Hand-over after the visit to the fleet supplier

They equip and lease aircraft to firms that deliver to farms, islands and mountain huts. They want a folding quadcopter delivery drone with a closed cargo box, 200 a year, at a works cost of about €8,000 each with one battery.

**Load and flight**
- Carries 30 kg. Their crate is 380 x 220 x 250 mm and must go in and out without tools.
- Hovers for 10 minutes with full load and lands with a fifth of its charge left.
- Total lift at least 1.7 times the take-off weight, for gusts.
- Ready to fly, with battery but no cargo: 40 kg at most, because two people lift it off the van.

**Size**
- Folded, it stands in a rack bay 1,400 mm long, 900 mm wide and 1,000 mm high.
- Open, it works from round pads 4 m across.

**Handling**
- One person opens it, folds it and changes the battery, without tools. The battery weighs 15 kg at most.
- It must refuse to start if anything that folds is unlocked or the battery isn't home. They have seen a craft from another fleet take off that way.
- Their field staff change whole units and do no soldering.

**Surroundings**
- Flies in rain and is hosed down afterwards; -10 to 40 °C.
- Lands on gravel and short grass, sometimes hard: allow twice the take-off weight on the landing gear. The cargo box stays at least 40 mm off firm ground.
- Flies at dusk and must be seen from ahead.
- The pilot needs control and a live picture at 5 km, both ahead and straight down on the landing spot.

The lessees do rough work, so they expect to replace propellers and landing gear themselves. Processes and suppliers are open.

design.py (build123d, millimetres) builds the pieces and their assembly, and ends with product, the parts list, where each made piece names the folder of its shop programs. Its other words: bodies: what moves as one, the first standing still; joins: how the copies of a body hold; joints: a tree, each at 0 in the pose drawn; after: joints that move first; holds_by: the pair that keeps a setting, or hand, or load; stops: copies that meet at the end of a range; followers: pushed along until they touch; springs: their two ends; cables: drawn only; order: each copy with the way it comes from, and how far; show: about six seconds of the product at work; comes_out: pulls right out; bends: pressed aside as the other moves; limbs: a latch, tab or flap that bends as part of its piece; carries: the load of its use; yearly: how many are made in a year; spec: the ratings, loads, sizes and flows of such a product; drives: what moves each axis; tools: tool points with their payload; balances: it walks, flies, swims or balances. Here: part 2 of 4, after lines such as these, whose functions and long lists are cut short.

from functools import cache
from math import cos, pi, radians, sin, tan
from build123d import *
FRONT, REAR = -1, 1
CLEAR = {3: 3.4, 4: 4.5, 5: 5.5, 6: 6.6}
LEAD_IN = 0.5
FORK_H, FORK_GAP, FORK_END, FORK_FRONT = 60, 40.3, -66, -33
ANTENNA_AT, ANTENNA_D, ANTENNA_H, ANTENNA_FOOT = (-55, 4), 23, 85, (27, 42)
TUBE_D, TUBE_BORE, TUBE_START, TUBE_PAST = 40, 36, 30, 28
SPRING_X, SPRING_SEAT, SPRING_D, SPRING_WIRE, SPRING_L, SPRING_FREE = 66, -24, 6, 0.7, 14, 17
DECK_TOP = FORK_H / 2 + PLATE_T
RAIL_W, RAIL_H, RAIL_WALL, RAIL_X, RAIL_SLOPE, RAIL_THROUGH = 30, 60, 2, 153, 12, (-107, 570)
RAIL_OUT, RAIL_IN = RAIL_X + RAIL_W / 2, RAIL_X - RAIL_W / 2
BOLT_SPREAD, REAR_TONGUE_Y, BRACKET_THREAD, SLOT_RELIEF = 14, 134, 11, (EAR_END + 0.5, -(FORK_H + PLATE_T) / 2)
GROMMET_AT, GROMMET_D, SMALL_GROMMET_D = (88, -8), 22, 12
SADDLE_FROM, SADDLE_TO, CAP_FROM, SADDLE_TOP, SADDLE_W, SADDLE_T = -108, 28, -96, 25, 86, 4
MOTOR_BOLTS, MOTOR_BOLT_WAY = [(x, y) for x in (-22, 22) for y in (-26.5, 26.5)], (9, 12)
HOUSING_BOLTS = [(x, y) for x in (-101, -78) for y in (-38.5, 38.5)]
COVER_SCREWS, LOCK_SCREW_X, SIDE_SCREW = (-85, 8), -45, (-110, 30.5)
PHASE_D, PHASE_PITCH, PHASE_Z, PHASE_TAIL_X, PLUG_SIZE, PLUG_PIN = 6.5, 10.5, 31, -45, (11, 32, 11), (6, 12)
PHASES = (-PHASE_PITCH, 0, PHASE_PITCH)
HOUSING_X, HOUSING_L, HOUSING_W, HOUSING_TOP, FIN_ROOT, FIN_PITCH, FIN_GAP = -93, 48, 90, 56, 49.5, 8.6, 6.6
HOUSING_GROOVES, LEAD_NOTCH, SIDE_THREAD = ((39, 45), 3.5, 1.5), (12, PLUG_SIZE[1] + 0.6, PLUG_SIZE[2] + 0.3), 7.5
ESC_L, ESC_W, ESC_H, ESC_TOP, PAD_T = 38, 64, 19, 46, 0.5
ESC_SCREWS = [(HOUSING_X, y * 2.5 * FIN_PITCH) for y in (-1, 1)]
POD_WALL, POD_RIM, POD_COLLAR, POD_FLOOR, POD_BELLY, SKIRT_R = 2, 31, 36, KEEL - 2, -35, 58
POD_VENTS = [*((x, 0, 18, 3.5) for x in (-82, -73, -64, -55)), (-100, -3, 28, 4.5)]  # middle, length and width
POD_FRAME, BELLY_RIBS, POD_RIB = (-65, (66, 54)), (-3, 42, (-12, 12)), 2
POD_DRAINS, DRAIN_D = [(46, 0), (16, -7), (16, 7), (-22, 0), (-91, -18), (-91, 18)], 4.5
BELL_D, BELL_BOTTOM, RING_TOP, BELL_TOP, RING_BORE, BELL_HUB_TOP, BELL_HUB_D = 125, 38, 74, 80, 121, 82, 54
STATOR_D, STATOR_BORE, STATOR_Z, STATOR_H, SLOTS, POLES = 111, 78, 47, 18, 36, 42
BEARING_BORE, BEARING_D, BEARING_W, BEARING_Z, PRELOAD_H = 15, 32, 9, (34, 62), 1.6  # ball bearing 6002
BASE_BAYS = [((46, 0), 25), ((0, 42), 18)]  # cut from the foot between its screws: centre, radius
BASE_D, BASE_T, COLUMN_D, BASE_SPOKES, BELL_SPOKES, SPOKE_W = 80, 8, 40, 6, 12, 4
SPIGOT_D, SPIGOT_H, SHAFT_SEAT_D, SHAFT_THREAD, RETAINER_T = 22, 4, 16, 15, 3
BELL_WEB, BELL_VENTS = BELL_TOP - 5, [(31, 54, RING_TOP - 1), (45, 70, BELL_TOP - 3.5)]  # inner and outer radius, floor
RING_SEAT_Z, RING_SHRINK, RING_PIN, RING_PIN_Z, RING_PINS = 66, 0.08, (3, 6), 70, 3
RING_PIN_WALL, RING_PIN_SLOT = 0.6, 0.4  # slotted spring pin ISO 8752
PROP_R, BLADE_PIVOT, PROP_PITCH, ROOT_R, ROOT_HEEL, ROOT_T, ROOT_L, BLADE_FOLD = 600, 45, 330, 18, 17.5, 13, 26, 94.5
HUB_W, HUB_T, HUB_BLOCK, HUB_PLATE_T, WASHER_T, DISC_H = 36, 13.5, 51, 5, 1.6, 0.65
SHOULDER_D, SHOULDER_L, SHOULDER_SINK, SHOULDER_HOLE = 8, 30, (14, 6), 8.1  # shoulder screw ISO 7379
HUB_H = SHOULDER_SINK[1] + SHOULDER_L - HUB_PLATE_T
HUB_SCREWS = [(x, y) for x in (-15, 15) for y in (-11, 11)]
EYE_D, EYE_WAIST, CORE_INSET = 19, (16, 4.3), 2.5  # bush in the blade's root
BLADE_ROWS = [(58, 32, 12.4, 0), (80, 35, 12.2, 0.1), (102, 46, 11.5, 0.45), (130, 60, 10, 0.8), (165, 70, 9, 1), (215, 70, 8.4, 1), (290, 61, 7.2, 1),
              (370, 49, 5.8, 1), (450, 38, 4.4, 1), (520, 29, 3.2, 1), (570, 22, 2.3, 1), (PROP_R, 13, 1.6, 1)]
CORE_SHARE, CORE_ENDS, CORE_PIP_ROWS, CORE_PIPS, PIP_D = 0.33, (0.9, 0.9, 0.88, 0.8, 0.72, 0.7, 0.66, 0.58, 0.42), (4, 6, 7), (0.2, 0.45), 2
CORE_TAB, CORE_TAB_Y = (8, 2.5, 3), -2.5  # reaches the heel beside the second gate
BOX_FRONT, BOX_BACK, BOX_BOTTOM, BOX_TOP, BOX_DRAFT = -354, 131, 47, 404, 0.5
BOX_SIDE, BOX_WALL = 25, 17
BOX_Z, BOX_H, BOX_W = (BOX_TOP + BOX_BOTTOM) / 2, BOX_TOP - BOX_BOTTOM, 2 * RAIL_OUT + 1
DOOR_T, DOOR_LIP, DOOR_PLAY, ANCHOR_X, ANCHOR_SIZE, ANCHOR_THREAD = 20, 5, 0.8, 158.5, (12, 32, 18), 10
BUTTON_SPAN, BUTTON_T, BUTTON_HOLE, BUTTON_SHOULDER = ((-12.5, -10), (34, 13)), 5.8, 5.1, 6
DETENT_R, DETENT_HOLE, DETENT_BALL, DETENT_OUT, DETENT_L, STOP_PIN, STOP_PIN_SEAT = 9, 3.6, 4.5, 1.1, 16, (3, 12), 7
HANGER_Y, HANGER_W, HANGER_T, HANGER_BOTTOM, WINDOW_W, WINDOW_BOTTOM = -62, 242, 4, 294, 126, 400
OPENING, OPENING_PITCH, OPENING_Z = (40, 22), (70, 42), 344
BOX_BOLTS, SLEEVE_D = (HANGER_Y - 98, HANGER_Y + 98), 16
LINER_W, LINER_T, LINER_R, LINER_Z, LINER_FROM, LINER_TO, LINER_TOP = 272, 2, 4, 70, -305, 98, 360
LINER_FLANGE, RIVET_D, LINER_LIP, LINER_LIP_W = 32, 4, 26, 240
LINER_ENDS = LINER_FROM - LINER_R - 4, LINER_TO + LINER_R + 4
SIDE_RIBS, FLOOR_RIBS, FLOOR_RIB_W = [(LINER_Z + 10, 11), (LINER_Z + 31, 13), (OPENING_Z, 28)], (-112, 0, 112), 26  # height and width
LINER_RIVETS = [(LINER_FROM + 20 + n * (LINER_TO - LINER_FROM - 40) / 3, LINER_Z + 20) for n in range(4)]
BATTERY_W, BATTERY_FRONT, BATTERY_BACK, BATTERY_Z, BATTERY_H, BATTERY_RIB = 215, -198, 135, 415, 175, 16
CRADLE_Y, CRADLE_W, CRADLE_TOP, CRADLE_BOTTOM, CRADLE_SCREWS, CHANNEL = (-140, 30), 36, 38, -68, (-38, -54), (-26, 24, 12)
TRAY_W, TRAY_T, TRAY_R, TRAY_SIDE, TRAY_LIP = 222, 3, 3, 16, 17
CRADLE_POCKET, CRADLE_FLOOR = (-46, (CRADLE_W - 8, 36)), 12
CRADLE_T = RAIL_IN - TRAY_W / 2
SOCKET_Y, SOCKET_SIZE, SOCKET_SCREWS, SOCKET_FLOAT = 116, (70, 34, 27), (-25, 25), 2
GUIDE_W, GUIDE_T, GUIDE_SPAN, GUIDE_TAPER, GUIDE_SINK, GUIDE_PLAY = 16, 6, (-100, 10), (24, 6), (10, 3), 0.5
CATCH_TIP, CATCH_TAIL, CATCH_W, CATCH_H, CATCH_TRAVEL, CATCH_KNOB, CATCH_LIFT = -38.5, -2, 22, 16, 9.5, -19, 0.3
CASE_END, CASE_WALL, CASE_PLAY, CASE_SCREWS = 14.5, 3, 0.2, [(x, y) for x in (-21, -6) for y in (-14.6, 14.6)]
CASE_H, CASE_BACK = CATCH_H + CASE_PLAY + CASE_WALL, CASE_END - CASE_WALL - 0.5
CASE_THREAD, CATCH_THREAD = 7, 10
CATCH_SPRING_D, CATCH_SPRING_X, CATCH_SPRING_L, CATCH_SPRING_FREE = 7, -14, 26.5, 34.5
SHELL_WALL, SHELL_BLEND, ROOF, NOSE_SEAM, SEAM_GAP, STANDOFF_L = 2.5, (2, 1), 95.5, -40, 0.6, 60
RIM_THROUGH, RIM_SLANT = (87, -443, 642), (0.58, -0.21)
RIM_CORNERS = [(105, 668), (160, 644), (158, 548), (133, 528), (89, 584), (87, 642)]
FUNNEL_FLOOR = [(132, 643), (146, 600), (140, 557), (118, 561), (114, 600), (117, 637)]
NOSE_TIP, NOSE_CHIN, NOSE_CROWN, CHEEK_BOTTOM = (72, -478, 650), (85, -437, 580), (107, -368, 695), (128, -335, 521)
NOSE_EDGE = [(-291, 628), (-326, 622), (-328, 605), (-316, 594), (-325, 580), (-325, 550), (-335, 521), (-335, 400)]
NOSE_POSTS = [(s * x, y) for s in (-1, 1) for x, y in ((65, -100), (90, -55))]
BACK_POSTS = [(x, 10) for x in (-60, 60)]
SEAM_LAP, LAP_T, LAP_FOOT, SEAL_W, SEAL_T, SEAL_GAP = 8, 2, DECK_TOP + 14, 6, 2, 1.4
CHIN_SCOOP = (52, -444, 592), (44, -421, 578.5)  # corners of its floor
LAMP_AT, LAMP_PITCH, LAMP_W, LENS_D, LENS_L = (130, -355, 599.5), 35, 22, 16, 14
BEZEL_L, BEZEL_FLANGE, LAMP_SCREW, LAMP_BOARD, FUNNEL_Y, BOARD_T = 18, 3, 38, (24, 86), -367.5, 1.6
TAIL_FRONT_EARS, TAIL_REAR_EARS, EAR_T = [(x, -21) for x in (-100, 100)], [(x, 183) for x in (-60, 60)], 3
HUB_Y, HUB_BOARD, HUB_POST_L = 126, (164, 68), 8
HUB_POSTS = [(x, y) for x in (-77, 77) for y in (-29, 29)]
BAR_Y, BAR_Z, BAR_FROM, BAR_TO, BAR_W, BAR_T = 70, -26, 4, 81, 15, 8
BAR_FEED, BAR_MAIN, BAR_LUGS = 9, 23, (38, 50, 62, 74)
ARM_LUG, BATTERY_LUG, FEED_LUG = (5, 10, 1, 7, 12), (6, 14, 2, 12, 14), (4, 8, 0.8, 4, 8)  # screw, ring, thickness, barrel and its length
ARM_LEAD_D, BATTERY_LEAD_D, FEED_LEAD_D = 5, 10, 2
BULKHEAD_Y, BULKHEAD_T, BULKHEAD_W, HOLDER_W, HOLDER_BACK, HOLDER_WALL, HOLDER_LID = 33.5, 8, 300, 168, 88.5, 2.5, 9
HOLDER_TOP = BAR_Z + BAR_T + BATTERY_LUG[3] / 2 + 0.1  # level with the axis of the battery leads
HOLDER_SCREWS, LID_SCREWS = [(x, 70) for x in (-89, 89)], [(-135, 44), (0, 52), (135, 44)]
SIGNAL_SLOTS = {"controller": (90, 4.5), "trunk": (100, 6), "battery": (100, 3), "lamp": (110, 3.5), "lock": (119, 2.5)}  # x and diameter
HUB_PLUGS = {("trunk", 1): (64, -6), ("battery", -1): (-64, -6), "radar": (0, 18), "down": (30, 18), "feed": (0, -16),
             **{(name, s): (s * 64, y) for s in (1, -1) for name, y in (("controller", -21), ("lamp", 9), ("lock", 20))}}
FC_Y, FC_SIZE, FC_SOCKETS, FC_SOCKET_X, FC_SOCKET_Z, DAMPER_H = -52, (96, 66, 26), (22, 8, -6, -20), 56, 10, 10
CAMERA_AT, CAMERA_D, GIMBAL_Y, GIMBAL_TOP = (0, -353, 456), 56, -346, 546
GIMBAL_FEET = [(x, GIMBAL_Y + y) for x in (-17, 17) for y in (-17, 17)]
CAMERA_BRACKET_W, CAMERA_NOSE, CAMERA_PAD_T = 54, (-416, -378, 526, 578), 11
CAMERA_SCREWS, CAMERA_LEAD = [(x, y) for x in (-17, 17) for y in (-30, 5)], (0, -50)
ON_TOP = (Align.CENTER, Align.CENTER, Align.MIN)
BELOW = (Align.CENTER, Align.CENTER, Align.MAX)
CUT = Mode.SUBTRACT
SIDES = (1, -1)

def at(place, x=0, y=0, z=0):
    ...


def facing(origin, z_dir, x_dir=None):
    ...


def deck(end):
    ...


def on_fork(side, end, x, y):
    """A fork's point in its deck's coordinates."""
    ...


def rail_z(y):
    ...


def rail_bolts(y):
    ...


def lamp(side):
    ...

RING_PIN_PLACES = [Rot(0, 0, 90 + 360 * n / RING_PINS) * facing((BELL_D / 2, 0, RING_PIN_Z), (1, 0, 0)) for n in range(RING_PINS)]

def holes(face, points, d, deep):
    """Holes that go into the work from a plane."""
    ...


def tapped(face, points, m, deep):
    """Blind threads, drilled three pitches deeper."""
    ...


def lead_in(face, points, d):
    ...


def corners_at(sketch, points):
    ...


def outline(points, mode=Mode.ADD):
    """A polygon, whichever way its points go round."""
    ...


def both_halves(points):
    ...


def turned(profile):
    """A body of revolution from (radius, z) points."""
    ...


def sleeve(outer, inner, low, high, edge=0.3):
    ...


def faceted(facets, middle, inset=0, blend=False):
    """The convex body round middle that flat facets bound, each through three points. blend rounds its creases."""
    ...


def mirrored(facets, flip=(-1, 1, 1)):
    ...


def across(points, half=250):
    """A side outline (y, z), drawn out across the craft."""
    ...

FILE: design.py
def make_controller_housing():
    floor, (levels, width, deep) = Pos(0, 0, SADDLE_TOP) * Rot(180, 0, 0), HOUSING_GROOVES
    with BuildPart() as housing:
        with BuildSketch(Plane.XY.offset(SADDLE_TOP)) as plan:
            with Locations((HOUSING_X, 0)):
                Rectangle(HOUSING_L, HOUSING_W)
            chamfer(plan.vertices(), 2)
        extrude(amount=HOUSING_TOP - SADDLE_TOP)
        with Locations((HOUSING_X, 0, FIN_ROOT)):
            with GridLocations(0, FIN_PITCH, 1, 10):
                Box(HOUSING_L, FIN_GAP, HOUSING_TOP, align=ON_TOP, mode=CUT)
        with BuildSketch(Plane.XY.offset(SADDLE_TOP)):
            with Locations((HOUSING_X, 0)):
                RectangleRounded(ESC_L + 2, ESC_W + 2, 5.5)
        extrude(amount=ESC_TOP + PAD_T - SADDLE_TOP, mode=CUT)
        with Locations((HOUSING_X + HOUSING_L / 2, 0, SADDLE_TOP)):  # way for the motor plug
            Box(*LEAD_NOTCH, align=ON_TOP, mode=CUT)
        with Locations(*((HOUSING_X - HOUSING_L / 2, 0, z) for z in levels)):
            Box(2 * deep, HOUSING_W, width, mode=CUT)
        tapped(floor, HOUSING_BOLTS, 4, 8)
        holes(Pos(0, 0, FIN_ROOT), ESC_SCREWS, CLEAR[3], 5)
        for s in SIDES:
            tapped(facing((SIDE_SCREW[0], s * HOUSING_W / 2, SIDE_SCREW[1]), (0, s, 0)), [(0, 0)], 4, SIDE_THREAD)
    return housing.part


POD_SIDE = HOUSING_W / 2 + POD_WALL


def pod_flank(z):
    return POD_SIDE + (z - SADDLE_TOP) * tan(radians(0.6)) + 0.02


@cache
def pod_body(inset):
    """Trough round the tube, skirt under the motor, cowl at the tip and belly, all open upward."""
    level = lambda z: [(0, 0, z), (1, 0, z), (0, 1, z)]
    ends = lambda x0, z0, x1, z1: [(x0, 0, z0), (x0, 1, z0), (x1, 0, z1)]
    flanks = lambda y0, z0, y1, z1: mirrored([[(0, y0, z0), (1, y0, z0), (0, y1, z1)]], (1, -1, 1))
    turn = lambda facet, a: [tuple(Vector(p).rotate(Axis.Z, a)) for p in facet]
    trough = [level(POD_FLOOR), *flanks(pod_flank(8), 8, pod_flank(POD_COLLAR), POD_COLLAR), *flanks(pod_flank(8), 8, 31, POD_FLOOR),
              ends(-119.5, 18, -120, POD_COLLAR), ends(-119.5, 18, -101, POD_FLOOR), ends(50, 0, 33, POD_FLOOR), ends(50, 0, 51, POD_RIM),
              *mirrored([[(27, 47, 8), (53, 24, 8), (23, 31, POD_FLOOR)], [(27, 47, 8), (53, 24, 8), (28, 47, POD_RIM)]], (1, -1, 1))]
    skirt = [level(-5), *(turn(f, a) for a in range(0, 360, 45) for f in (ends(SKIRT_R - 1, 6, SKIRT_R, POD_RIM), ends(SKIRT_R - 1, 6, 44, -4)))]
    cowl = [level(-37), ends(66, -5, 67, POD_RIM), ends(66, -5, 52, -37), ends(39, -37, 26, -20), ends(26, -20, 25, POD_RIM),
            *mirrored([[(66, 17, -5), (40, 30, -5), (52, 12, -37)], [(66, 17, -5), (40, 30, -5), (66, 18, POD_RIM)]], (1, -1, 1))]
    belly = [level(POD_BELLY), *flanks(16, POD_BELLY, 18, POD_FLOOR), ends(-28, POD_BELLY, -30, POD_FLOOR), ends(22, POD_BELLY, 24, POD_FLOOR)]
    with BuildPart() as body:
        for facets, middle in ((trough, (-30, 0, 0)), (skirt, (0, 0, 20)), (cowl, (45, 0, 0)), ([*belly, level(-15)], (0, 0, -25))):
            add(faceted(facets, middle, inset, blend=True))
    return body.part


@cache
def pod_rim():
    """All above the cover's rim, with the notches for the tube and the cooling air."""
    with BuildPart() as rim:
        with BuildSketch(Plane.XZ):
            outline([(-200, POD_COLLAR), (-100, POD_COLLAR), (-95, POD_RIM), (-72, POD_RIM), (-68, 22), (-60, 22), (-54, POD_RIM), (200, POD_RIM), (200, 300), (-200, 300)])
        extrude(amount=150, both=True)
        with BuildSketch(Plane.YZ.offset(-98)):
            Circle(TUBE_D / 2 + 0.5)
            outline(both_halves([(TUBE_D / 2 + 0.5, 0), (TUBE_D / 2 + 2.5, 40)]))
        extrude(amount=-100)
        with BuildSketch(Plane.XZ):
            with Locations((24, 0)):
                outline(both_halves([(3, 17), (4.5, 40)]))
        extrude(amount=150, both=True)
    return rim.part


@cache
def pod_vents(side):
    """Slanted vents in the flank, and the hole of the side screw."""
    with BuildPart() as vents:
        with BuildSketch(Plane.XZ.offset(-side * 32)):
            for x, z, length, width in POD_VENTS:
                with Locations((x, z)):
                    SlotOverall(length, width, rotation=115)
            with Locations(SIDE_SCREW):
                Circle(CLEAR[4] / 2)
        extrude(amount=-side * 52)
    return vents.part


@cache
def pod_well(inset):
    """The belly's screw stands in a well."""
    return Pos(COVER_SCREWS[1], 0, 0) * turned([(0, -40), (6 + inset, -40), (4.6 + inset, POD_FLOOR + inset), (0, POD_FLOOR + inset)])


@cache
def pod_ribs():
    """A raised frame under the trough, and two ribs along the belly."""
    (frame_x, (length, width)), (rib_x, rib_l, rib_ys) = POD_FRAME, BELLY_RIBS
    with BuildPart() as ribs:
        with BuildSketch(Plane.XY.offset(POD_FLOOR)):
            with Locations((frame_x, 0)):
                RectangleRounded(length, width, 5)
                RectangleRounded(length - 2 * POD_RIB, width - 2 * POD_RIB, 5 - POD_RIB, mode=CUT)
        with BuildSketch(Plane.XY.offset(POD_BELLY)):
            with Locations(*((rib_x, y) for y in rib_ys)):
                SlotOverall(rib_l, POD_RIB)
        extrude(amount=-POD_RIB)
    return ribs.part


def make_pod_cover():
    """Each of its three floors has drains at its low end, in a drooping pod and in a rising one."""
    with BuildPart() as cover:
        add([pod_body(0), pod_ribs()])
        add(pod_body(POD_WALL) - pod_well(POD_WALL), mode=CUT)
        add([pod_rim(), pod_well(0), pod_vents(1), pod_vents(-1)], mode=CUT)
        holes(Plane.XY, [(x, 0) for x in (*COVER_SCREWS, LOCK_SCREW_X)], CLEAR[4], 40)
        holes(Plane.XY, POD_DRAINS, DRAIN_D, 40)
    return cover.part


# ---------------------------------------------------------------- motor and propeller

BEARING_TOP = BEARING_Z[1] + BEARING_W


def between_spokes(inner, outer, spokes):
    with BuildSketch() as vents:
        Circle(outer)
        Circle(inner, mode=CUT)
        with PolarLocations(0, spokes // 2, angular_range=180):
            Rectangle(3 * outer, SPOKE_W, mode=CUT)
        fillet(vents.vertices(), 4.2)
    return vents.sketch


def make_motor_base():
    """Both seats are H7. The lower bearing is bonded against its shoulder and takes the thrust; the upper one slides on its wave washer."""
    r, z, top, low = BEARING_D / 2, SADDLE_TOP, BEARING_TOP, BEARING_Z[0] + BEARING_W
    free = r + 0.01
    seat, stack = STATOR_BORE / 2 - 0.05, STATOR_Z + STATOR_H  # bond gap under the stator
    with BuildPart() as base:
        add(turned([(r + LEAD_IN, z), (BASE_D / 2 - 0.5, z), (BASE_D / 2, z + 0.5), (BASE_D / 2, z + BASE_T), (COLUMN_D / 2, z + BASE_T), (COLUMN_D / 2, STATOR_Z - 2),
                    (seat + 2, STATOR_Z - 2), (seat + 2, STATOR_Z), (seat, STATOR_Z), (seat, stack - LEAD_IN), (seat - LEAD_IN, stack), (COLUMN_D / 2, stack), (COLUMN_D / 2, top),
                    (r + LEAD_IN, top), (free, top - LEAD_IN), (free, BEARING_Z[1] - PRELOAD_H), (13.2, BEARING_Z[1] - PRELOAD_H), (13.2, low), (free, low), (free, z + LEAD_IN)]))
        extrude(Pos(0, 0, STATOR_Z - 2) * between_spokes(COLUMN_D / 2 + 0.5, seat - 3, BASE_SPOKES), amount=STATOR_H + 2, dir=(0, 0, 1), mode=CUT)
        for (x, y), bay in BASE_BAYS:
            holes(Pos(0, 0, z + BASE_T), [(x, y), (-x, -y)], 2 * bay, BASE_T)
        holes(Pos(0, 0, z + BASE_T), MOTOR_BOLTS, 5, BASE_T)  # M5
    return base.part


def make_bell_cap():
    """Its twelve spokes draw air up through the windings. The ring is shrunk onto its spigot, stays tight at -20 C, and is pinned.
    The finished bell is balanced to G 6.3 with putty inside the spigot"""
    r, seat, bore, web = BELL_D / 2, (RING_BORE + RING_SHRINK) / 2, SHAFT_SEAT_D / 2, BELL_WEB
    with BuildPart() as cap:
        add(turned([(bore, BEARING_TOP), (10, BEARING_TOP), (10, RING_TOP - 1), (BELL_HUB_D / 2, RING_TOP - 1), (BELL_HUB_D / 2, web), (seat - 3, web), (seat - 3, RING_SEAT_Z),
                    (seat - LEAD_IN, RING_SEAT_Z), (seat, RING_SEAT_Z + LEAD_IN), (seat, RING_TOP), (r, RING_TOP), (r, BELL_TOP - 3), (r - 3, BELL_TOP), (BELL_HUB_D / 2, BELL_TOP),
                    (BELL_HUB_D / 2, BELL_HUB_TOP), (bore + LEAD_IN, BELL_HUB_TOP), (bore, BELL_HUB_TOP - LEAD_IN)]))
        for inner, outer, floor in BELL_VENTS:
            extrude(Pos(0, 0, floor) * between_spokes(inner, outer, BELL_SPOKES), amount=BELL_TOP - floor, dir=(0, 0, 1), mode=CUT)
        holes(Pos(0, 0, BELL_HUB_TOP), HUB_SCREWS, 4, BELL_HUB_TOP - BEARING_TOP)  # M4
        for place in RING_PIN_PLACES:
            holes(place, [(0, 0)], *RING_PIN)
    return cap.part


def make_rotor_ring():
    r, i = BELL_D / 2, RING_BORE / 2
    with BuildPart() as ring:
        add(turned([(i, BELL_BOTTOM), (r - 0.5, BELL_BOTTOM), (r, BELL_BOTTOM + 0.5), (r, RING_TOP), (i + LEAD_IN, RING_TOP), (i, RING_TOP - LEAD_IN)]))
        for place in RING_PIN_PLACES:
            holes(place, [(0, 0)], *RING_PIN)
    return ring.part


def shaft_seats():
    """Diameter, from and to: for the bearings, the bell cap's press fit and the propeller hub."""
    return [(BEARING_BORE + 0.01, BEARING_Z[0] + 0.6, BEARING_TOP + 1), (SHAFT_SEAT_D + 0.04, BEARING_TOP + 1, BELL_HUB_TOP), (SPIGOT_D - 0.04, BELL_HUB_TOP, BELL_HUB_TOP + SPIGOT_H)]


def make_rotor_shaft():
    (r, low, _), (seat, step, neck), (head, _, top) = ((d / 2, a, b) for d, a, b in shaft_seats())
    with BuildPart() as shaft:
        add(turned([(0, low), (r - LEAD_IN, low), (r, low + LEAD_IN), (r, step), (seat, step + 1), (seat, neck), (head, neck), (head, top - LEAD_IN), (head - LEAD_IN, top), (0, top)]))
        tapped(Pos(0, 0, low) * Rot(180, 0, 0), [(0, 0)], 6, SHAFT_THREAD)
    return shaft.part


def make_bearing_spacer():
    return sleeve(19, BEARING_BORE + 0.1, BEARING_Z[0] + BEARING_W, BEARING_Z[1])


def make_retaining_washer():
    """Takes the lift into the lower bearing, and clamps both inner rings and their spacer against the bell cap."""
    return sleeve(20, CLEAR[6], BEARING_Z[0] - RETAINER_T, BEARING_Z[0])


@cache
def hub_outline():
    with BuildSketch() as plan:
        SlotCenterToCenter(2 * BLADE_PIVOT, HUB_W)
    return plan.sketch


def make_propeller_hub():
    """The blade bolts stand in it head down, and centre washers, blades and springs as these are threaded on."""
    with BuildPart() as hub:
        extrude(hub_outline(), amount=HUB_T)
        Box(HUB_BLOCK, HUB_W, HUB_H, align=ON_TOP)  # its corners stop the folded blades
        holes(Pos(0, 0, HUB_H), [(0, 0)], SPIGOT_D, HUB_H)
        lead_in(Rot(180, 0, 0), [(0, 0)], SPIGOT_D)
        holes(Pos(0, 0, HUB_H), HUB_SCREWS, CLEAR[4], HUB_H)
        pivots = [(s * BLADE_PIVOT, 0) for s in SIDES]
        holes(Pos(0, 0, HUB_T), pivots, SHOULDER_D, HUB_T)  # the shoulder takes the blade's pull, not the thread
        holes(Rot(180, 0, 0), pivots, *SHOULDER_SINK)
    return hub.part


def make_hub_plate():
    top = Pos(0, 0, HUB_PLATE_T)
    with BuildPart() as plate:
        extrude(hub_outline(), amount=HUB_PLATE_T)
        holes(top, [(0, 0)], 14, HUB_PLATE_T)
        holes(top, HUB_SCREWS, CLEAR[4], HUB_PLATE_T)
        holes(top, [(s * BLADE_PIVOT, 0) for s in SIDES], SHOULDER_HOLE, HUB_PLATE_T)
    return plate.part


def blade_point(row, hand, s, face):
    """A point of a section: s from the leading edge (0) to the trailing edge (1); face 1 above, -1 below, 0 the camber line."""
    r, chord, thick, share = row
    twist = share * Vector(1, 0).get_angle(Vector(2 * pi * r, PROP_PITCH))
    foil = 1.45 * s ** 0.5 * (1 - s) ** 1.4 + 0.35 / thick * s
    shank = 0.98 * (s * (1 - s)) ** 0.5 + 0.35 / thick * s
    height = share * 0.16 * chord * (s * (1 - s) - 0.125) + face * thick * (share * foil + (1 - share) * shank)
    p = Vector(0, (0.5 - s) * chord, height).rotate(Axis.X, twist)
    return Vector(r - BLADE_PIVOT, hand * p.Y, p.Z)


def blade_section(row, hand):
    stations = [(1 - cos(radians(a))) / 2 for a in range(0, 181, 18)]
    points = [blade_point(row, hand, s, 1) for s in stations[:0:-1]] + [blade_point(row, hand, s, -1) for s in stations]
    return Wire([Edge.make_spline(points, parameters=list(range(len(points)))), Edge.make_line(points[-1], points[0])])


def core_section(row, hand, end):
    """The middle third of the blade's section, with a wedge at both edges."""
    start, wedge = CORE_INSET / row[1], row[2] * CORE_SHARE / 3 / row[1]
    stations = [start + wedge + (end - start - 2 * wedge) * n / 4 for n in range(5)]
    nose, tail = (blade_point(row, hand, s, 0) for s in (start, end))
    upper, lower = ([blade_point(row, hand, s, face * CORE_SHARE) for s in stations] for face in SIDES)
    return Wire([Edge.make_line(nose, upper[0]), Edge.make_spline(upper), Edge.make_line(upper[-1], tail),
                 Edge.make_line(tail, lower[-1]), Edge.make_spline(lower[::-1]), Edge.make_line(lower[0], nose)])


@cache
def blade_root(inset=0, thick=ROOT_T):
    r = ROOT_R - inset
    with BuildPart() as root:
        with BuildSketch():
            with BuildLine():
                arc = ThreePointArc((0, r), (-r, 0), (0, -r))
                Polyline(arc @ 1, (ROOT_L - inset, -r), (ROOT_L - inset, r), arc @ 0)
            make_face()
            split(bisect_by=Plane.YZ.offset(inset - ROOT_HEEL))  # a flat for the gate
        extrude(amount=thick / 2, taper=2)
        mirror(about=Plane.XY)
    return root.part


@cache
def blade_foil(hand):
    return Solid.make_loft([blade_section(row, hand) for row in BLADE_ROWS])


@cache
def blade_body(hand):
    return blade_foil(hand) + blade_root()


@cache
def core_foil(hand):
    return Solid.make_loft([core_section(row, hand, end) for row, end in zip(BLADE_ROWS, CORE_ENDS)], ruled=True)


def core_pips(hand):
    """They reach the wall of the second mould, and centre the core in it."""
    pips = [Pos(blade_point(BLADE_ROWS[n], hand, s, 0)) * Cylinder(PIP_D / 2, ROOT_T + 3, mode=Mode.PRIVATE) for n in CORE_PIP_ROWS for s in CORE_PIPS]
    return [*pips, Pos(-ROOT_HEEL, CORE_TAB_Y) * Box(*CORE_TAB, mode=Mode.PRIVATE)]


def make_blade_bush():
    """The blade's core keys into its waist. It spreads 2.9 kN and 6 N m in hover to 24 MPa in the nylon, and 5.5 kN and 9 N m at full speed to 40."""
    r, i, h, (waist, wide) = EYE_D / 2, SHOULDER_D / 2, ROOT_T / 2, EYE_WAIST
    half = [(waist / 2, wide / 2), (r, wide / 2), (r, h), (i + LEAD_IN, h), (i, h - LEAD_IN)]
    return turned([*half, *((x, -z) for x, z in half[::-1])])


@cache
def make_blade_core(hand):
    """The first shot, moulded round the bush."""
    with BuildPart() as core:
        add(core_pips(hand))
        add(blade_body(hand), mode=Mode.INTERSECT)
        add([core_foil(hand), blade_root(CORE_INSET, EYE_WAIST[1])])
        holes(Pos(0, 0, ROOT_T / 2), [(0, 0)], EYE_WAIST[0], ROOT_T)
    return core.part


def make_blade(hand):
    """The second shot fuses with the core, so the blade is solid and 12 % thick with no wall over 4.4 mm.
    Its mass lies well forward: moist, it flutters from 4,150 rpm at the earliest and diverges at 5,000."""
    with BuildPart() as blade:
        add(blade_body(hand))
        add([core_foil(hand), blade_root(CORE_INSET, EYE_WAIST[1]), *core_pips(hand)], mode=CUT)
        holes(Pos(0, 0, ROOT_T / 2), [(0, 0)], EYE_D, ROOT_T)
    return blade.part


# ---------------------------------------------------------------- nose and rear cover

def rim_point(x, z):
    return x, RIM_THROUGH[1] + RIM_SLANT[0] * (x - RIM_THROUGH[0]) + RIM_SLANT[1] * (z - RIM_THROUGH[2]), z


RIM = [rim_point(*p) for p in RIM_CORNERS]
ROOF_FACET = [tuple(at(deck(FRONT), x, y, ROOF)) for x, y in ((0, 0), (1, 0), (0, 1))]
SHOULDER_FACET = [NOSE_CROWN, (161.5, -380, 646), (109, -205, 698)]


def spanning(a, b):
    """The facet through two points and the mirror image of the first."""
    return [a, (-a[0], *a[1:]), b]


@cache
def nose_body(inset):
    top, brow, temple = RIM[0], spanning(NOSE_TIP, NOSE_CROWN), [RIM[0], RIM[1], NOSE_CROWN]
    waist = (160.8, -385, 590)
    middle = [ROOF_FACET, brow, spanning(NOSE_TIP, NOSE_CHIN), spanning(NOSE_CHIN, (85, -325, 576)),
              *mirrored([[NOSE_TIP, RIM[4], RIM[5]], [NOSE_TIP, RIM[5], top], SHOULDER_FACET, [(104, -430, 600), (104, -430, 650), (106, -300, 600)]])]
    cheek = [ROOF_FACET, brow, temple, SHOULDER_FACET, [RIM[1], RIM[4], RIM[5]], [RIM[1], waist, (162.5, -285, 640)], [waist, RIM[2], (160, -315, 553)],
             [RIM[2], RIM[3], CHEEK_BOTTOM], [RIM[3], RIM[4], CHEEK_BOTTOM], [RIM[4], RIM[5], (70, -380, 610)], [RIM[5], top, (80, -400, 665)]]
    scoop = [spanning(*CHIN_SCOOP), *mirrored([[*CHIN_SCOOP, tuple(Vector(CHIN_SCOOP[1]) + Vector(12, -12, -6))]])]  # over the camera bracket
    with BuildPart() as body:
        add(faceted(cheek, (125, -350, 610), inset))
        mirror(about=Plane.YZ)
        add(faceted(middle, (0, -350, 630), inset))
        add(faceted(scoop, (0, -450, 570), -inset), mode=CUT)
    return body.part


@cache
def lamp_funnels(inset):
    walls = [[a, b, (x, FUNNEL_Y, z)] for a, b, (x, z) in zip(RIM, RIM[1:] + RIM[:1], FUNNEL_FLOOR)]
    floor, mouth = [(0, FUNNEL_Y, 0), (1, FUNNEL_Y, 0), (0, FUNNEL_Y, 1)], [(x, y - 1 - inset, z) for x, y, z in (RIM[1], RIM[4], RIM[5])]
    with BuildPart() as funnels:
        add(faceted([*walls, floor, mouth], (LAMP_AT[0], -385, LAMP_AT[2]), inset))
        mirror(about=Plane.YZ)
    return funnels.part


def seam_y(z, behind=0):
    return NOSE_SEAM + behind + (z - DECK_TOP) * tan(radians(2))


def seam_point(z):
    return tuple(at(deck(FRONT), 0, seam_y(z), z))[1:]


@cache
def behind_nose():
    return across([seam_point(250), seam_point(DECK_TOP), *NOSE_EDGE, (0, 400), (0, 870)])


@cache
def lamp_windows():
    with BuildPart() as windows:
        for s in SIDES:
            with BuildSketch(Plane(lamp(s)).offset(LAMP_AT[1] - FUNNEL_Y)):
                SlotCenterToCenter(LAMP_PITCH, LAMP_W + 0.6, rotation=90)
            extrude(amount=SHELL_WALL + 1)
    return windows.part


def nose_shell():
    with BuildPart() as bosses:
        for s in SIDES:
            with BuildSketch(Plane(lamp(s)).offset(BEZEL_FLANGE)):
                with Locations((0, LAMP_SCREW), (0, -LAMP_SCREW)):
                    Circle(3.2)
            extrude(amount=18, taper=-1)
    with BuildPart() as nose:
        add(nose_body(0))
        add(nose_body(SHELL_WALL) - lamp_funnels(0) - bosses.part, mode=CUT)
        add([lamp_funnels(SHELL_WALL), lamp_windows(), behind_nose()], mode=CUT)
        for s in SIDES:
            holes(lamp(s) * Pos(0, 0, BEZEL_FLANGE) * Rot(180, 0, 0), [(0, LAMP_SCREW), (0, -LAMP_SCREW)], 2.3, 9.5)
    return nose.part


def make_nose():
    shell = nose_shell()
    with BuildPart() as nose:
        add(shell)
        holes(deck(FRONT) * Pos(0, 0, ROOF), NOSE_POSTS, CLEAR[4], SHELL_WALL + 1)
    return nose.part


@cache
def nose_back_body(inset):
    """In the front deck's coordinates."""
    local = lambda facet: [tuple(at(deck(FRONT).inverse(), *p)) for p in facet]
    flanks = [local(SHOULDER_FACET), [(155, -10, DECK_TOP), (112, 29, DECK_TOP), (109, 26, ROOF)]]
    return faceted([local(ROOF_FACET), spanning((112, 30, DECK_TOP), (112, 27, ROOF)), *mirrored(flanks)], (0, -10, 60), inset, blend=True)


@cache
def round_nose_back():
    """What lies under and in front of the nose back and its lap."""
    front = [(seam_y(z, behind), z) for z, behind in ((250, -SEAM_LAP), (LAP_FOOT, -SEAM_LAP), (LAP_FOOT, SEAM_GAP), (DECK_TOP, SEAM_GAP))]
    return across([*front, (300, DECK_TOP), (300, -200), (-300, -200), (-300, 250)], 300)


def seam_band(start, end, low=LAP_FOOT):
    return across([(seam_y(z, behind), z) for z, behind in ((low, start), (low, end), (250, end), (250, start))], 300)


@cache
def nose_back_outside():
    """Its front edge steps down, and laps under the nose."""
    return nose_back_body(0) - (seam_band(-50, SEAM_GAP) - nose_back_body(SHELL_WALL + SEAL_GAP))


@cache
def nose_back_holes():
    with BuildPart() as pins:
        with Locations(*((*on_fork(s, FRONT, *ANTENNA_AT), DECK_TOP) for s in SIDES)):
            Cone(ANTENNA_FOOT[0] / 2 + 0.3, ANTENNA_FOOT[0] / 2 + 1.3, ROOF - DECK_TOP, align=ON_TOP)
        with Locations(*((*p, ROOF) for p in BACK_POSTS)):
            Cylinder(CLEAR[4] / 2, SHELL_WALL, align=BELOW)
    return pins.part


def make_nose_back():
    lap = seam_band(-50, SEAM_GAP + SHELL_WALL) - nose_back_body(SHELL_WALL + SEAL_GAP + LAP_T)
    with BuildPart() as back:
        add(nose_back_outside())
        add([nose_back_body(SHELL_WALL) - lap, round_nose_back(), nose_back_holes()], mode=CUT)
    return back.part


def make_nose_seal():
    """Foam tape on the lap, at its free thickness."""
    with BuildPart() as seal:
        add(nose_back_body(SHELL_WALL + SEAL_GAP - SEAL_T))
        add(nose_back_body(SHELL_WALL + SEAL_GAP), mode=CUT)
        add(seam_band(-SEAL_W - 1, -1, LAP_FOOT + 2), mode=Mode.INTERSECT)
    return seal.part


@cache
def tail_body(inset):
    low, crest = -FORK_H / 2, 112
    flanks = [[(165, 0, DECK_TOP), (165, 1, DECK_TOP), (154, 0, crest)], [(171, 34, low), (98, 172, low), (153, 30, crest)], [(152, 30, crest), (86, 158, 36), (60, 140, 62)]]
    facets = [spanning((1, -14, DECK_TOP), (1, -11, 96)), spanning((1, -11, 96), (1, 4, crest)), spanning((1, 4, crest), (1, 30, crest)),
              spanning((1, 30, crest), (1, 140, 62)), spanning((1, 140, 62), (1, 166, 30)), spanning((1, 166, 30), (1, 175, low)), *mirrored(flanks)]
    return faceted(facets, (0, 60, 40), inset, blend=True)


@cache
def under_tail():
    low, step = -FORK_H / 2, -FORK_FRONT + 0.5
    return across([(-300, DECK_TOP), (step, DECK_TOP), (step + 2, low), (400, low), (400, -300), (-300, -300)], 300)


@cache
def tail_ears():
    with BuildPart() as ears:
        for points, z, reach in ((TAIL_FRONT_EARS, DECK_TOP, 4), (TAIL_REAR_EARS, -FORK_H / 2, -5)):
            with BuildSketch(Plane.XY.offset(z)):
                with Locations(*((x, y + reach) for x, y in points)):
                    RectangleRounded(16, 22, 4)
                with Locations(*points):
                    Circle(CLEAR[4] / 2, mode=CUT)
            extrude(amount=EAR_T, taper=1)
    return ears.part


def make_rear_cover():
    with BuildPart() as cover:
        add([tail_body(0), tail_ears()])
        add([tail_body(SHELL_WALL), under_tail()], mode=CUT)
    return cover.part


def make_lamp_bezel():
    with BuildPart() as bezel:
        with BuildSketch():
            SlotCenterToCenter(2 * LAMP_SCREW, 10, rotation=90)
        extrude(amount=BEZEL_FLANGE)
        with BuildSketch():
            SlotCenterToCenter(LAMP_PITCH, LAMP_W, rotation=90)
        extrude(amount=BEZEL_L)
        lenses = [(0, s * LAMP_PITCH / 2) for s in SIDES]
        holes(Pos(0, 0, BEZEL_L), lenses, LENS_D + 0.2, LENS_L)
        holes(Pos(0, 0, BEZEL_L), lenses, LENS_D - 3, BEZEL_L)
        holes(Pos(0, 0, BEZEL_FLANGE), [(0, s * LAMP_SCREW) for s in SIDES], 3.2, BEZEL_FLANGE)
    return bezel.part


def make_lamp_board():
    with BuildPart() as board:
        with BuildSketch():
            RectangleRounded(*LAMP_BOARD, 3)
        extrude(amount=BOARD_T)
        holes(Pos(0, 0, BOARD_T), [(0, s * LAMP_SCREW) for s in SIDES], 3.2, BOARD_T)
    return board.part


def make_camera_bracket():
    front, back, low, high = CAMERA_NOSE
    on_deck = lambda y, z: tuple(at(deck(FRONT), 0, y, z))[1:]
    seat = GIMBAL_TOP + DAMPER_H
    with BuildPart() as arm:
        with BuildSketch(Plane.YZ) as side:
            outline([(front, high), (front, low), (back, low), (back, seat), (-310, seat), on_deck(-45, -DECK_TOP - CAMERA_PAD_T), on_deck(15, -DECK_TOP - CAMERA_PAD_T),
                     on_deck(15, -DECK_TOP), on_deck(-88, -DECK_TOP)])
            fillet(corners_at(side, [(front, low), (back, low), (back, seat)]), 3)
        extrude(amount=CAMERA_BRACKET_W / 2, both=True)
        for start, stop, floor in ((front + 3, back - 3, low + 3), (back + 3, -318, seat + 4)):
            with BuildSketch(Plane.XY.offset(floor)):
                with Locations((0, (start + stop) / 2)):
                    RectangleRounded(CAMERA_BRACKET_W - 6, stop - start, 4)
            extrude(amount=high - low, mode=CUT)
        holes(Pos(0, 0, seat + 4), GIMBAL_FEET, CLEAR[3], 4)
        holes(Pos(0, 0, low + 3), [(0, (front + back) / 2)], 4, 3)  # drain
        holes(deck(FRONT) * Pos(0, 0, -DECK_TOP), CAMERA_SCREWS, CLEAR[4], CAMERA_PAD_T)
        holes(deck(FRONT) * Pos(0, 0, -DECK_TOP), [CAMERA_LEAD], SMALL_GROMMET_D + 6, 2 * CAMERA_PAD_T)
    return arm.part


# ---------------------------------------------------------------- cargo box and battery cradle

def box_block(width, height, front, back, edge):
    """A block with draft, as wide and high as given at its rear end."""
    with BuildPart() as block:
        for y in (back, front):
            less = 2 * (back - y) * tan(radians(BOX_DRAFT))
            with BuildSketch(Plane.XZ.offset(-y)):
                with Locations((0, BOX_Z)):
                    Rectangle(width - less, height - less)
        loft()
        rear = block.faces().sort_by(Axis.Y)[-1].edges()
        fillet([e for e in block.edges() if e not in rear], edge)
    return block.part


@cache
def box_outside():
    with BuildPart() as block:
        add(box_block(BOX_W, BOX_H, BOX_FRONT, BOX_BACK, 9))
        with BuildSketch():
            with Locations((0, BOX_FRONT + 300)):
                RectangleRounded(BOX_W - 8, 600, 20)
                Rectangle(2 * BOX_W, 560)
        extrude(amount=BOX_TOP, mode=Mode.INTERSECT)
    return block.part


@cache
def box_room():
    """Ribs bear on the frames and under the floor, so that the box and its door brace the cargo sideways."""
    width, height = BOX_W - 2 * BOX_SIDE, BOX_H - 2 * BOX_WALL
    with BuildPart() as room:
        add(box_block(width, height, BOX_FRONT + BOX_WALL, BOX_BACK, 5))
        with BuildSketch(Plane.XZ.offset(-LINER_TO)):
            for z, wide in SIDE_RIBS:
                with Locations(*((s * (LINER_W / 2 + 10), z) for s in SIDES)):
                    RectangleRounded(20, wide, 3)
            with Locations(*((x, LINER_Z - 10) for x in FLOOR_RIBS)):
                RectangleRounded(FLOOR_RIB_W, 20, 3)
        extrude(amount=LINER_TO - BOX_FRONT, mode=CUT)
        add(box_block(width + 2 * DOOR_LIP, height + 2 * DOOR_LIP, BOX_BACK - DOOR_T, BOX_BACK, 3))
        with BuildSketch(Plane.XZ.offset(-BOX_BACK)):
            with Locations(*((s * ANCHOR_X, BOX_Z) for s in SIDES)):
                RectangleRounded(ANCHOR_SIZE[0] + 0.6, ANCHOR_SIZE[1] + 0.6, 3.3)
        extrude(amount=ANCHOR_SIZE[2], taper=BOX_DRAFT)
    return room.part


def make_cargo_box():
    with BuildPart() as box:
        add(box_outside())
        add(box_room(), mode=CUT)
        holes(Plane.YZ.offset(BOX_W), [(y, OPENING_Z) for y in BOX_BOLTS], SLEEVE_D, 2 * BOX_W)
    return box.part


@cache
def door_blank():
    more = 2 * (DOOR_LIP - DOOR_PLAY)
    return box_block(BOX_W - 2 * BOX_SIDE + more, BOX_H - 2 * BOX_WALL + more, BOX_BACK - DOOR_T, BOX_BACK, 4)


def make_box_door():
    """A plug against the lip of the box"""
    with BuildPart() as door:
        add(door_blank())
        with BuildSketch(Plane.XZ.offset(-BOX_BACK)):  # two finger wells, with a grip between them
            with Locations((0, BOX_Z + 24), (0, BOX_Z - 24)):
                SlotOverall(100, 28)
        extrude(amount=DOOR_T - 6, taper=5, mode=CUT)
    return door.part


def make_box_sleeve():
    return sleeve(SLEEVE_D, CLEAR[6], 0, RAIL_OUT - LINER_W / 2, LEAD_IN)

def make_button_anchor():
    """Bonded into the rim of the box; it carries the button's screw, ball plunger and stop pin."""
    with BuildPart() as anchor:
        with BuildSketch():
            RectangleRounded(*ANCHOR_SIZE[:2], 3)
        extrude(amount=-ANCHOR_SIZE[2])
        tapped(Plane.XY, [(0, 0)], 4, ANCHOR_THREAD)
        holes(Plane.XY, [(0, DETENT_R)], 8, ANCHOR_SIZE[2])  # M8
        holes(Plane.XY, [(0, -DETENT_R)], STOP_PIN[0], STOP_PIN_SEAT)
    return anchor.part


def make_turn_button():
    """A quarter turn between two stops; a sprung ball drops into a hole at each, and lets go at about 7 N on the tip."""
    ((x0, y0), (x1, y1)), pin = BUTTON_SPAN, STOP_PIN[0] / 2
    hub = DETENT_R - pin - 0.7
    with BuildPart() as button:
        with BuildSketch() as plan:
            outline([(x0, pin), (pin, pin), (pin, y0), (x1, y0), (x1, y1), (x0, y1)])
            fillet(corners_at(plan, [(x1, y0), (x1, y1), (x0, y1)]), 8)
            Circle(hub)
            fillet(corners_at(plan, [(-hub, pin), (pin, -hub)]), 1.6)
        extrude(amount=BUTTON_T / 2, both=True)
        holes(Pos(0, 0, BUTTON_T / 2), [(0, 0)], BUTTON_HOLE, BUTTON_T)
        holes(Pos(0, 0, BUTTON_T / 2), [(0, DETENT_R), (DETENT_R, 0)], DETENT_HOLE, BUTTON_T)
    return button.part


def make_hanger_plate():
    """Drawn flat: x is the craft's y, and y its height."""
    tops = [(y, rail_z(y) + RAIL_H / 2) for y in (HANGER_Y + s * w / 2 for s, w in ((1, HANGER_W), (1, WINDOW_W), (-1, WINDOW_W), (-1, HANGER_W)))]
    with BuildPart() as hanger:
        with BuildSketch() as plate:
            outline([(tops[3][0], HANGER_BOTTOM), (tops[0][0], HANGER_BOTTOM), *tops[:2], (tops[1][0], WINDOW_BOTTOM), (tops[2][0], WINDOW_BOTTOM), *tops[2:]])
            fillet(plate.vertices(), 6)
            with Locations((HANGER_Y, OPENING_Z)):
                with GridLocations(*OPENING_PITCH, 2, 2):
                    RectangleRounded(*OPENING, 7, mode=CUT)
        extrude(amount=HANGER_T)
        holes(Pos(0, 0, HANGER_T), [*(p for y in CRADLE_Y for p in rail_bolts(y)), *((y, OPENING_Z) for y in BOX_BOLTS)], CLEAR[6], HANGER_T)
    return hanger.part


def channel(width, floor, top, thickness, radius):
    """The section of a sheet that is bent up on both sides."""
    with BuildSketch() as section:
        with Locations((0, floor)):
            RectangleRounded(width, 3 * (top - floor), radius + thickness, align=(Align.CENTER, Align.MIN))
        with Locations((0, floor + thickness)):
            RectangleRounded(width - 2 * thickness, 4 * (top - floor), radius, align=(Align.CENTER, Align.MIN), mode=CUT)
        Rectangle(2 * width, 2 * top, mode=Mode.INTERSECT)
    return section.sketch


def make_box_frame():
    """Hangs the box floor from the hanger plate. Drawn flat: x is the craft's y, and y its height"""
    front, back, low, sill = BOX_BOLTS[0] - 18, BOX_BOLTS[1] + 18, LINER_Z + 8, LINER_Z + LINER_FLANGE
    with BuildPart() as frame:
        with BuildSketch() as side:
            outline([(LINER_FROM, low), (LINER_TO, low), (LINER_TO, sill), (back, LINER_TOP), (front, LINER_TOP), (LINER_FROM, sill)])
            fillet(side.vertices(), 6)
            with BuildSketch(mode=CUT) as window:
                outline([(LINER_FROM + 38, sill + 4), (LINER_TO - 30, sill + 4), (back - 26, LINER_TOP - 42), (front + 18, LINER_TOP - 42)])
                fillet(window.vertices(), 15)
        extrude(amount=LINER_T)
        holes(Pos(0, 0, LINER_T), [(y, OPENING_Z) for y in BOX_BOLTS], CLEAR[6], LINER_T)
        holes(Pos(0, 0, LINER_T), LINER_RIVETS, RIVET_D + 0.1, LINER_T)
    return frame.part


def make_box_floor():
    """The cargo stands on it, and its end lips keep it off the door and the front wall"""
    with BuildPart() as floor:
        section = channel(LINER_W - 2 * LINER_T, LINER_Z, LINER_Z + LINER_FLANGE, LINER_T, LINER_R)
        extrude(Plane.XZ.offset(-LINER_FROM) * section, amount=LINER_TO - LINER_FROM, dir=(0, 1, 0))
        lips = Pos(sum(LINER_ENDS) / 2, 0) * channel(LINER_ENDS[1] - LINER_ENDS[0] + 2 * LINER_T, LINER_Z, LINER_Z + LINER_LIP, LINER_T, LINER_R)
        extrude(Plane.YZ * lips, amount=LINER_LIP_W / 2, both=True)
        holes(Plane.YZ.offset(LINER_W / 2), LINER_RIVETS, RIVET_D + 0.1, LINER_W)
    return floor.part


TRAY_Z = BATTERY_Z - TRAY_T
TRAY_LIPS = [(BATTERY_FRONT - 2, FRONT, [(-75, 75)]), (BATTERY_BACK + 2, REAR, [(-92, -50), (50, 92)])]  # inner face, end, spans
TRAY_FROM, TRAY_TO = TRAY_LIPS[0][0] + TRAY_R + 4, TRAY_LIPS[1][0] - TRAY_R - 4
TRAY_WINDOWS, TRAY_WINDOW_R = [((0, -128), (150, 84)), ((0, 10), (150, 140))], 15


@cache
def tray_side():
    top, half = TRAY_Z + TRAY_SIDE, CRADLE_W / 2
    straps = [p for y in CRADLE_Y[::-1] for p in ((y + half, top), (y + half, rail_z(y) + CHANNEL[0] - 2), (y - half, rail_z(y) + CHANNEL[0] - 2), (y - half, top))]
    with BuildSketch() as side:
        outline([(TRAY_FROM, TRAY_Z), (TRAY_TO, TRAY_Z), (TRAY_TO, top), *straps, (TRAY_FROM, top)])
        fillet(corners_at(side, straps), 5)
        with Locations(*((y, rail_z(y) + z) for y in CRADLE_Y for z in CRADLE_SCREWS)):
            Circle(CLEAR[5] / 2, mode=CUT)
    return side.sketch


def make_battery_tray():
    with BuildPart() as tray:
        extrude(Plane.XZ.offset(-TRAY_FROM) * channel(TRAY_W, TRAY_Z, 600, TRAY_T, TRAY_R), amount=TRAY_TO - TRAY_FROM, dir=(0, 1, 0))
        extrude(Plane.YZ * tray_side(), amount=TRAY_W, both=True, mode=Mode.INTERSECT)
        inner = [lip[0] for lip in TRAY_LIPS]
        section = Pos(sum(inner) / 2, 0) * channel(inner[1] - inner[0] + 2 * TRAY_T, TRAY_Z, TRAY_Z + TRAY_LIP, TRAY_T, TRAY_R)
        for _, end, spans in TRAY_LIPS:
            for low, high in spans:
                half = section.split(Plane.YZ, keep=Keep.TOP if end == REAR else Keep.BOTTOM)
                extrude(Plane.YZ.offset(low) * half, amount=high - low, dir=(1, 0, 0))
        for middle, size in TRAY_WINDOWS:
            with BuildSketch(Plane.XY.offset(TRAY_Z)):
                with Locations(middle):
                    RectangleRounded(*size, TRAY_WINDOW_R)
            extrude(amount=TRAY_T, mode=CUT)
        holes(Pos(0, 0, BATTERY_Z), [(x, SOCKET_Y) for x in SOCKET_SCREWS], SMALL_GROMMET_D, TRAY_T)
    return tray.part


def make_cradle_block():
    """Hangs the tray from the rail and guides the harness; origin on the rail's inner face."""
    low, high, deep = CHANNEL
    with BuildPart() as block:
        with BuildSketch(Plane.YZ) as side:
            outline([(-CRADLE_W / 2, CRADLE_BOTTOM), (CRADLE_W / 2, CRADLE_BOTTOM), (CRADLE_W / 2, CRADLE_TOP), (-CRADLE_W / 2, CRADLE_TOP)])
            fillet(side.vertices().group_by(Axis.Y)[0], 14)
        extrude(amount=-CRADLE_T)
        with Locations((-CRADLE_T, 0, (low + high) / 2)):
            Box(2 * deep, CRADLE_W, high - low, mode=CUT)
        with BuildSketch(Plane.YZ):
            with Locations((0, CRADLE_POCKET[0])):
                RectangleRounded(*CRADLE_POCKET[1], 10)
        extrude(amount=CRADLE_FLOOR - CRADLE_T, mode=CUT)
        holes(Plane.YZ, [(0, s * BOLT_SPREAD) for s in SIDES], 6, CRADLE_T)  # M6
        holes(Plane.YZ, [(0, z) for z in CRADLE_SCREWS], 5, CRADLE_T)  # M5
        tapped(Pos(0, 0, CRADLE_TOP), CASE_SCREWS, 3, CASE_THREAD)
    return block.part


def make_battery_guide():
    """Runs in a groove of the pack, and has it square 110 mm before the socket is met; origin on the face against the tray."""
    (low, high), (taper, tip) = GUIDE_SPAN, GUIDE_TAPER
    with BuildPart() as guide:
        with BuildSketch():
            outline(both_halves([(GUIDE_W / 2, low), (GUIDE_W / 2, high - taper), (tip / 2, high)]))
        extrude(amount=GUIDE_T)
        holes(Pos(0, 0, GUIDE_T), [(0, z) for z in CRADLE_SCREWS], CLEAR[5], GUIDE_T)
        holes(Pos(0, 0, GUIDE_T), [(0, z) for z in CRADLE_SCREWS], *GUIDE_SINK)
    return guide.part


def make_battery_catch():
    """A sprung bolt. The pack's weight pushes its ramp aside, and it snaps 8 mm over a ledge when the pack is home; a thumb on its knob draws it."""
    with BuildPart() as catch:
        with BuildSketch(Plane.XZ):
            outline([(CATCH_TIP, 0), (CATCH_TAIL, 0), (CATCH_TAIL, CATCH_H), (CATCH_TIP + CATCH_TRAVEL, CATCH_H), (CATCH_TIP, 1.5)])
        extrude(amount=CATCH_W / 2, both=True)
        holes(facing((CATCH_TAIL, 0, CATCH_H / 2), (1, 0, 0)), [(0, 0)], CATCH_SPRING_D + 1, CATCH_TAIL - CATCH_SPRING_X)
        tapped(Pos(0, 0, CATCH_H), [(CATCH_KNOB, 0)], 4, CATCH_THREAD)
    return catch.part


def make_catch_case():
    """Stands on a rear cradle block; the ends of its slot stop the knob."""
    with BuildPart() as case:
        with BuildSketch() as plan:
            outline([(-CRADLE_T, -CRADLE_W / 2), (CASE_END, -CRADLE_W / 2), (CASE_END, CRADLE_W / 2), (-CRADLE_T, CRADLE_W / 2)])
            fillet(plan.vertices().group_by(Axis.X)[-1], 8)
        extrude(amount=CASE_H)
        with BuildSketch():
            with Locations((CASE_BACK, 0)):
                RectangleRounded(2 * CRADLE_T, CATCH_W + 2 * CASE_PLAY, 3.2, align=(Align.MAX, Align.CENTER))
        extrude(amount=CATCH_H + CASE_PLAY, mode=CUT)
        with BuildSketch():
            with Locations((CATCH_KNOB + CATCH_TRAVEL / 2, 0)):
                SlotOverall(CATCH_TRAVEL + 5, 5.2)
        extrude(amount=CASE_H, mode=CUT)
        holes(facing((CASE_BACK, 0, CATCH_H / 2), (-1, 0, 0)), [(0, 0)], CATCH_SPRING_D + 1, CATCH_SPRING_X + CATCH_SPRING_L - CASE_BACK)
        holes(Pos(0, 0, CASE_H), CASE_SCREWS, CLEAR[3], CASE_H)
    return case.part


def make_catch_spring():
    return sleeve(CATCH_SPRING_D, CATCH_SPRING_D - 2 * SPRING_WIRE, 0, CATCH_SPRING_L, 0.1)


# ---------------------------------------------------------------- power distribution

def make_distribution_board():
    top = Pos(0, 0, BOARD_T)
    with BuildPart() as board:
        with BuildSketch():
            RectangleRounded(*HUB_BOARD, 4)
        extrude(amount=BOARD_T)
        holes(top, HUB_POSTS, 3.2, BOARD_T)
    return board.part


def make_bus_bar():
    top = Pos(0, 0, BAR_T)
    with BuildPart() as strip:
        with Locations(((BAR_FROM + BAR_TO) / 2, 0, 0)):
            Box(BAR_TO - BAR_FROM, BAR_W, BAR_T, align=ON_TOP)
        holes(top, [(x, 0) for x in BAR_LUGS], 5, BAR_T)  # M5
        holes(top, [(BAR_MAIN, 0)], 6, BAR_T)  # M6
        holes(top, [(BAR_FEED, 0)], 4, BAR_T)  # M4
    return strip.part


def holder_plan():
    with BuildSketch() as plan:
        outline(both_halves([(BULKHEAD_W / 2, BULKHEAD_Y), (BULKHEAD_W / 2, BULKHEAD_Y + BULKHEAD_T), (HOLDER_W / 2, BULKHEAD_Y + BULKHEAD_T), (HOLDER_W / 2, HOLDER_BACK)]))
        with Locations(*LID_SCREWS):
            Circle(5)
    return plan.sketch


def holder_rooms(front=BULKHEAD_Y + BULKHEAD_T, back=HOLDER_BACK - HOLDER_WALL):
    """One for each pole, with a wall between them."""
    with BuildSketch() as rooms:
        with Locations(*((s * (BAR_FROM + BAR_TO) / 2, (front + back) / 2) for s in SIDES)):
            Rectangle(BAR_TO - BAR_FROM + 0.4, back - front)
    return rooms.sketch


def make_bar_holder():
    """Holds the bars end to end, so that no lead passes over the other pole. Its front wall is the lower half of a bulkhead, with a slot for each lead."""
    low, bar_top, seat = -FORK_H / 2, BAR_Z + BAR_T, BAR_W / 2 + 0.2
    slots = [(BULKHEAD_Y, s * x, ARM_LEAD_D, HOLDER_TOP - ARM_LEAD_D / 2) for s in SIDES for x in BAR_LUGS]
    slots += [(BULKHEAD_Y, s * x, d, HOLDER_TOP - d / 2) for name, (x, d) in SIGNAL_SLOTS.items() for s in SIDES if (name, s) in HUB_PLUGS]
    slots += [(HOLDER_BACK - BULKHEAD_T, s * BAR_FEED, FEED_LEAD_D, bar_top + FEED_LUG[3] / 2 + 0.1) for s in SIDES]
    with BuildPart() as holder:
        extrude(Pos(0, 0, low) * holder_plan(), amount=HOLDER_TOP - low, dir=(0, 0, 1))
        with BuildSketch(Plane.XY.offset(low)):
            with Locations((0, HOLDER_SCREWS[0][1])):
                SlotCenterToCenter(2 * HOLDER_SCREWS[1][0], 10)
        extrude(amount=EAR_T)
        for floor, rooms in ((bar_top - 2, holder_rooms()), (BAR_Z, holder_rooms(BAR_Y - seat, BAR_Y + seat)),
                             (low + 2, holder_rooms(back=BAR_Y - seat - 2)), (low + 2, holder_rooms(front=BAR_Y + seat + 2))):
            extrude(Pos(0, 0, floor) * rooms, amount=FORK_H, dir=(0, 0, 1), mode=CUT)
        for y, x, d, z in slots:
            with BuildSketch(Plane.XZ.offset(-y)):
                with Locations((x, z + 5)):
                    SlotCenterToCenter(10, d, rotation=90)
            extrude(amount=-BULKHEAD_T, mode=CUT)
        holes(Plane.XZ.offset(-BULKHEAD_Y), [(s * BAR_MAIN, HOLDER_TOP) for s in SIDES], BATTERY_LEAD_D, BULKHEAD_T)
        holes(Pos(0, 0, HOLDER_TOP), LID_SCREWS + HOLDER_SCREWS, CLEAR[3], FORK_H)
    return holder.part


def make_bar_lid():
    """Covers bars and lugs, clamps the leads in their slots, and shuts the bay between the forks and the deck plates."""
    with BuildPart() as lid:
        extrude(Pos(0, 0, HOLDER_TOP) * holder_plan(), amount=HOLDER_LID, dir=(0, 0, 1))
        with Locations((0, BULKHEAD_Y + HOLDER_WALL / 2, HOLDER_TOP)):
            Box(BULKHEAD_W, HOLDER_WALL, DECK_TOP - HOLDER_TOP, align=ON_TOP)
        extrude(Pos(0, 0, HOLDER_TOP) * holder_rooms(), amount=HOLDER_LID - 2, dir=(0, 0, 1), mode=CUT)
        holes(Plane.XZ.offset(-BULKHEAD_Y), [(s * BAR_MAIN, HOLDER_TOP) for s in SIDES], BATTERY_LEAD_D, BULKHEAD_T)
        holes(Pos(0, 0, HOLDER_TOP + HOLDER_LID), LID_SCREWS, CLEAR[3], HOLDER_LID)
    return lid.part


# ---------------------------------------------------------------- bought units

def make_stator_stack():
    with BuildPart() as stack:
        with BuildSketch():
            Circle(STATOR_D / 2)
            with PolarLocations(0, SLOTS, start_angle=180 / SLOTS):
                Polygon((41.5, -1.6), (53.5, -2.7), (54, -0.9), (57, -0.9), (57, 0.9), (54, 0.9), (53.5, 2.7), (41.5, 1.6), align=None, mode=CUT)
            Circle(STATOR_BORE / 2, mode=CUT)
        extrude(amount=STATOR_H)
    return stack.part


def make_stator_windings():
    with BuildPart() as coil:
        with BuildSketch(Plane.YZ.offset(42.5)):
            with Locations((0, STATOR_H / 2)):
                RectangleRounded(7.2, STATOR_H + 9, 3)
                Rectangle(4.1, STATOR_H, mode=CUT)
        extrude(amount=10.5)
    with BuildPart() as windings:
        with PolarLocations(0, SLOTS):
            add(coil.part)
        add(sleeve(92, 82, -5, -2))  # the leads that join the coils
        with Locations(*((PHASE_TAIL_X, y, -3) for y in PHASES)):  # their three ends
            Cylinder(PHASE_D / 2, STATOR_Z - 3 - PHASE_Z + PHASE_D / 2, align=BELOW)
    return windings.part


def make_magnet_ring():
    inner, outer = STATOR_D / 2 + 0.5, RING_BORE / 2 - 0.03
    with BuildPart() as magnets:
        with BuildSketch():
            Circle(outer)
            Circle(inner, mode=CUT)
            with PolarLocations(0, POLES // 2):
                Rectangle(BELL_D, 1.4, mode=CUT)
        extrude(amount=STATOR_H)
        add(sleeve(2 * outer, 2 * inner + 3, -2, 0))  # comb that spaces them
    return magnets.part


def make_ring_pin():
    """Drawn closed in its hole, which it grips by its own spring; the slot lies in the line of the load."""
    d, length = RING_PIN
    with BuildPart() as pin:
        add(sleeve(d, d - 2 * RING_PIN_WALL, 0, length))
        with Locations((0, d / 2)):
            Box(RING_PIN_SLOT, d, length, align=ON_TOP, mode=CUT)
    return pin.part


def make_bearing_ring(outer, inner):
    return sleeve(outer, inner, 0, BEARING_W)


@cache
def make_wave_washer(outer, inner, thick, high):
    """Three waves, at their working height."""
    turns, wave = [radians(a) for a in range(0, 360, 10)], (high - thick) / 2
    rims = [Edge.make_spline([(d / 2 * cos(a), d / 2 * sin(a), wave + wave * cos(3 * a)) for a in turns], periodic=True) for d in (inner, outer)]
    with BuildPart() as washer:
        extrude(Face.make_surface_from_curves(*rims), amount=thick, dir=(0, 0, 1))
    return washer.part
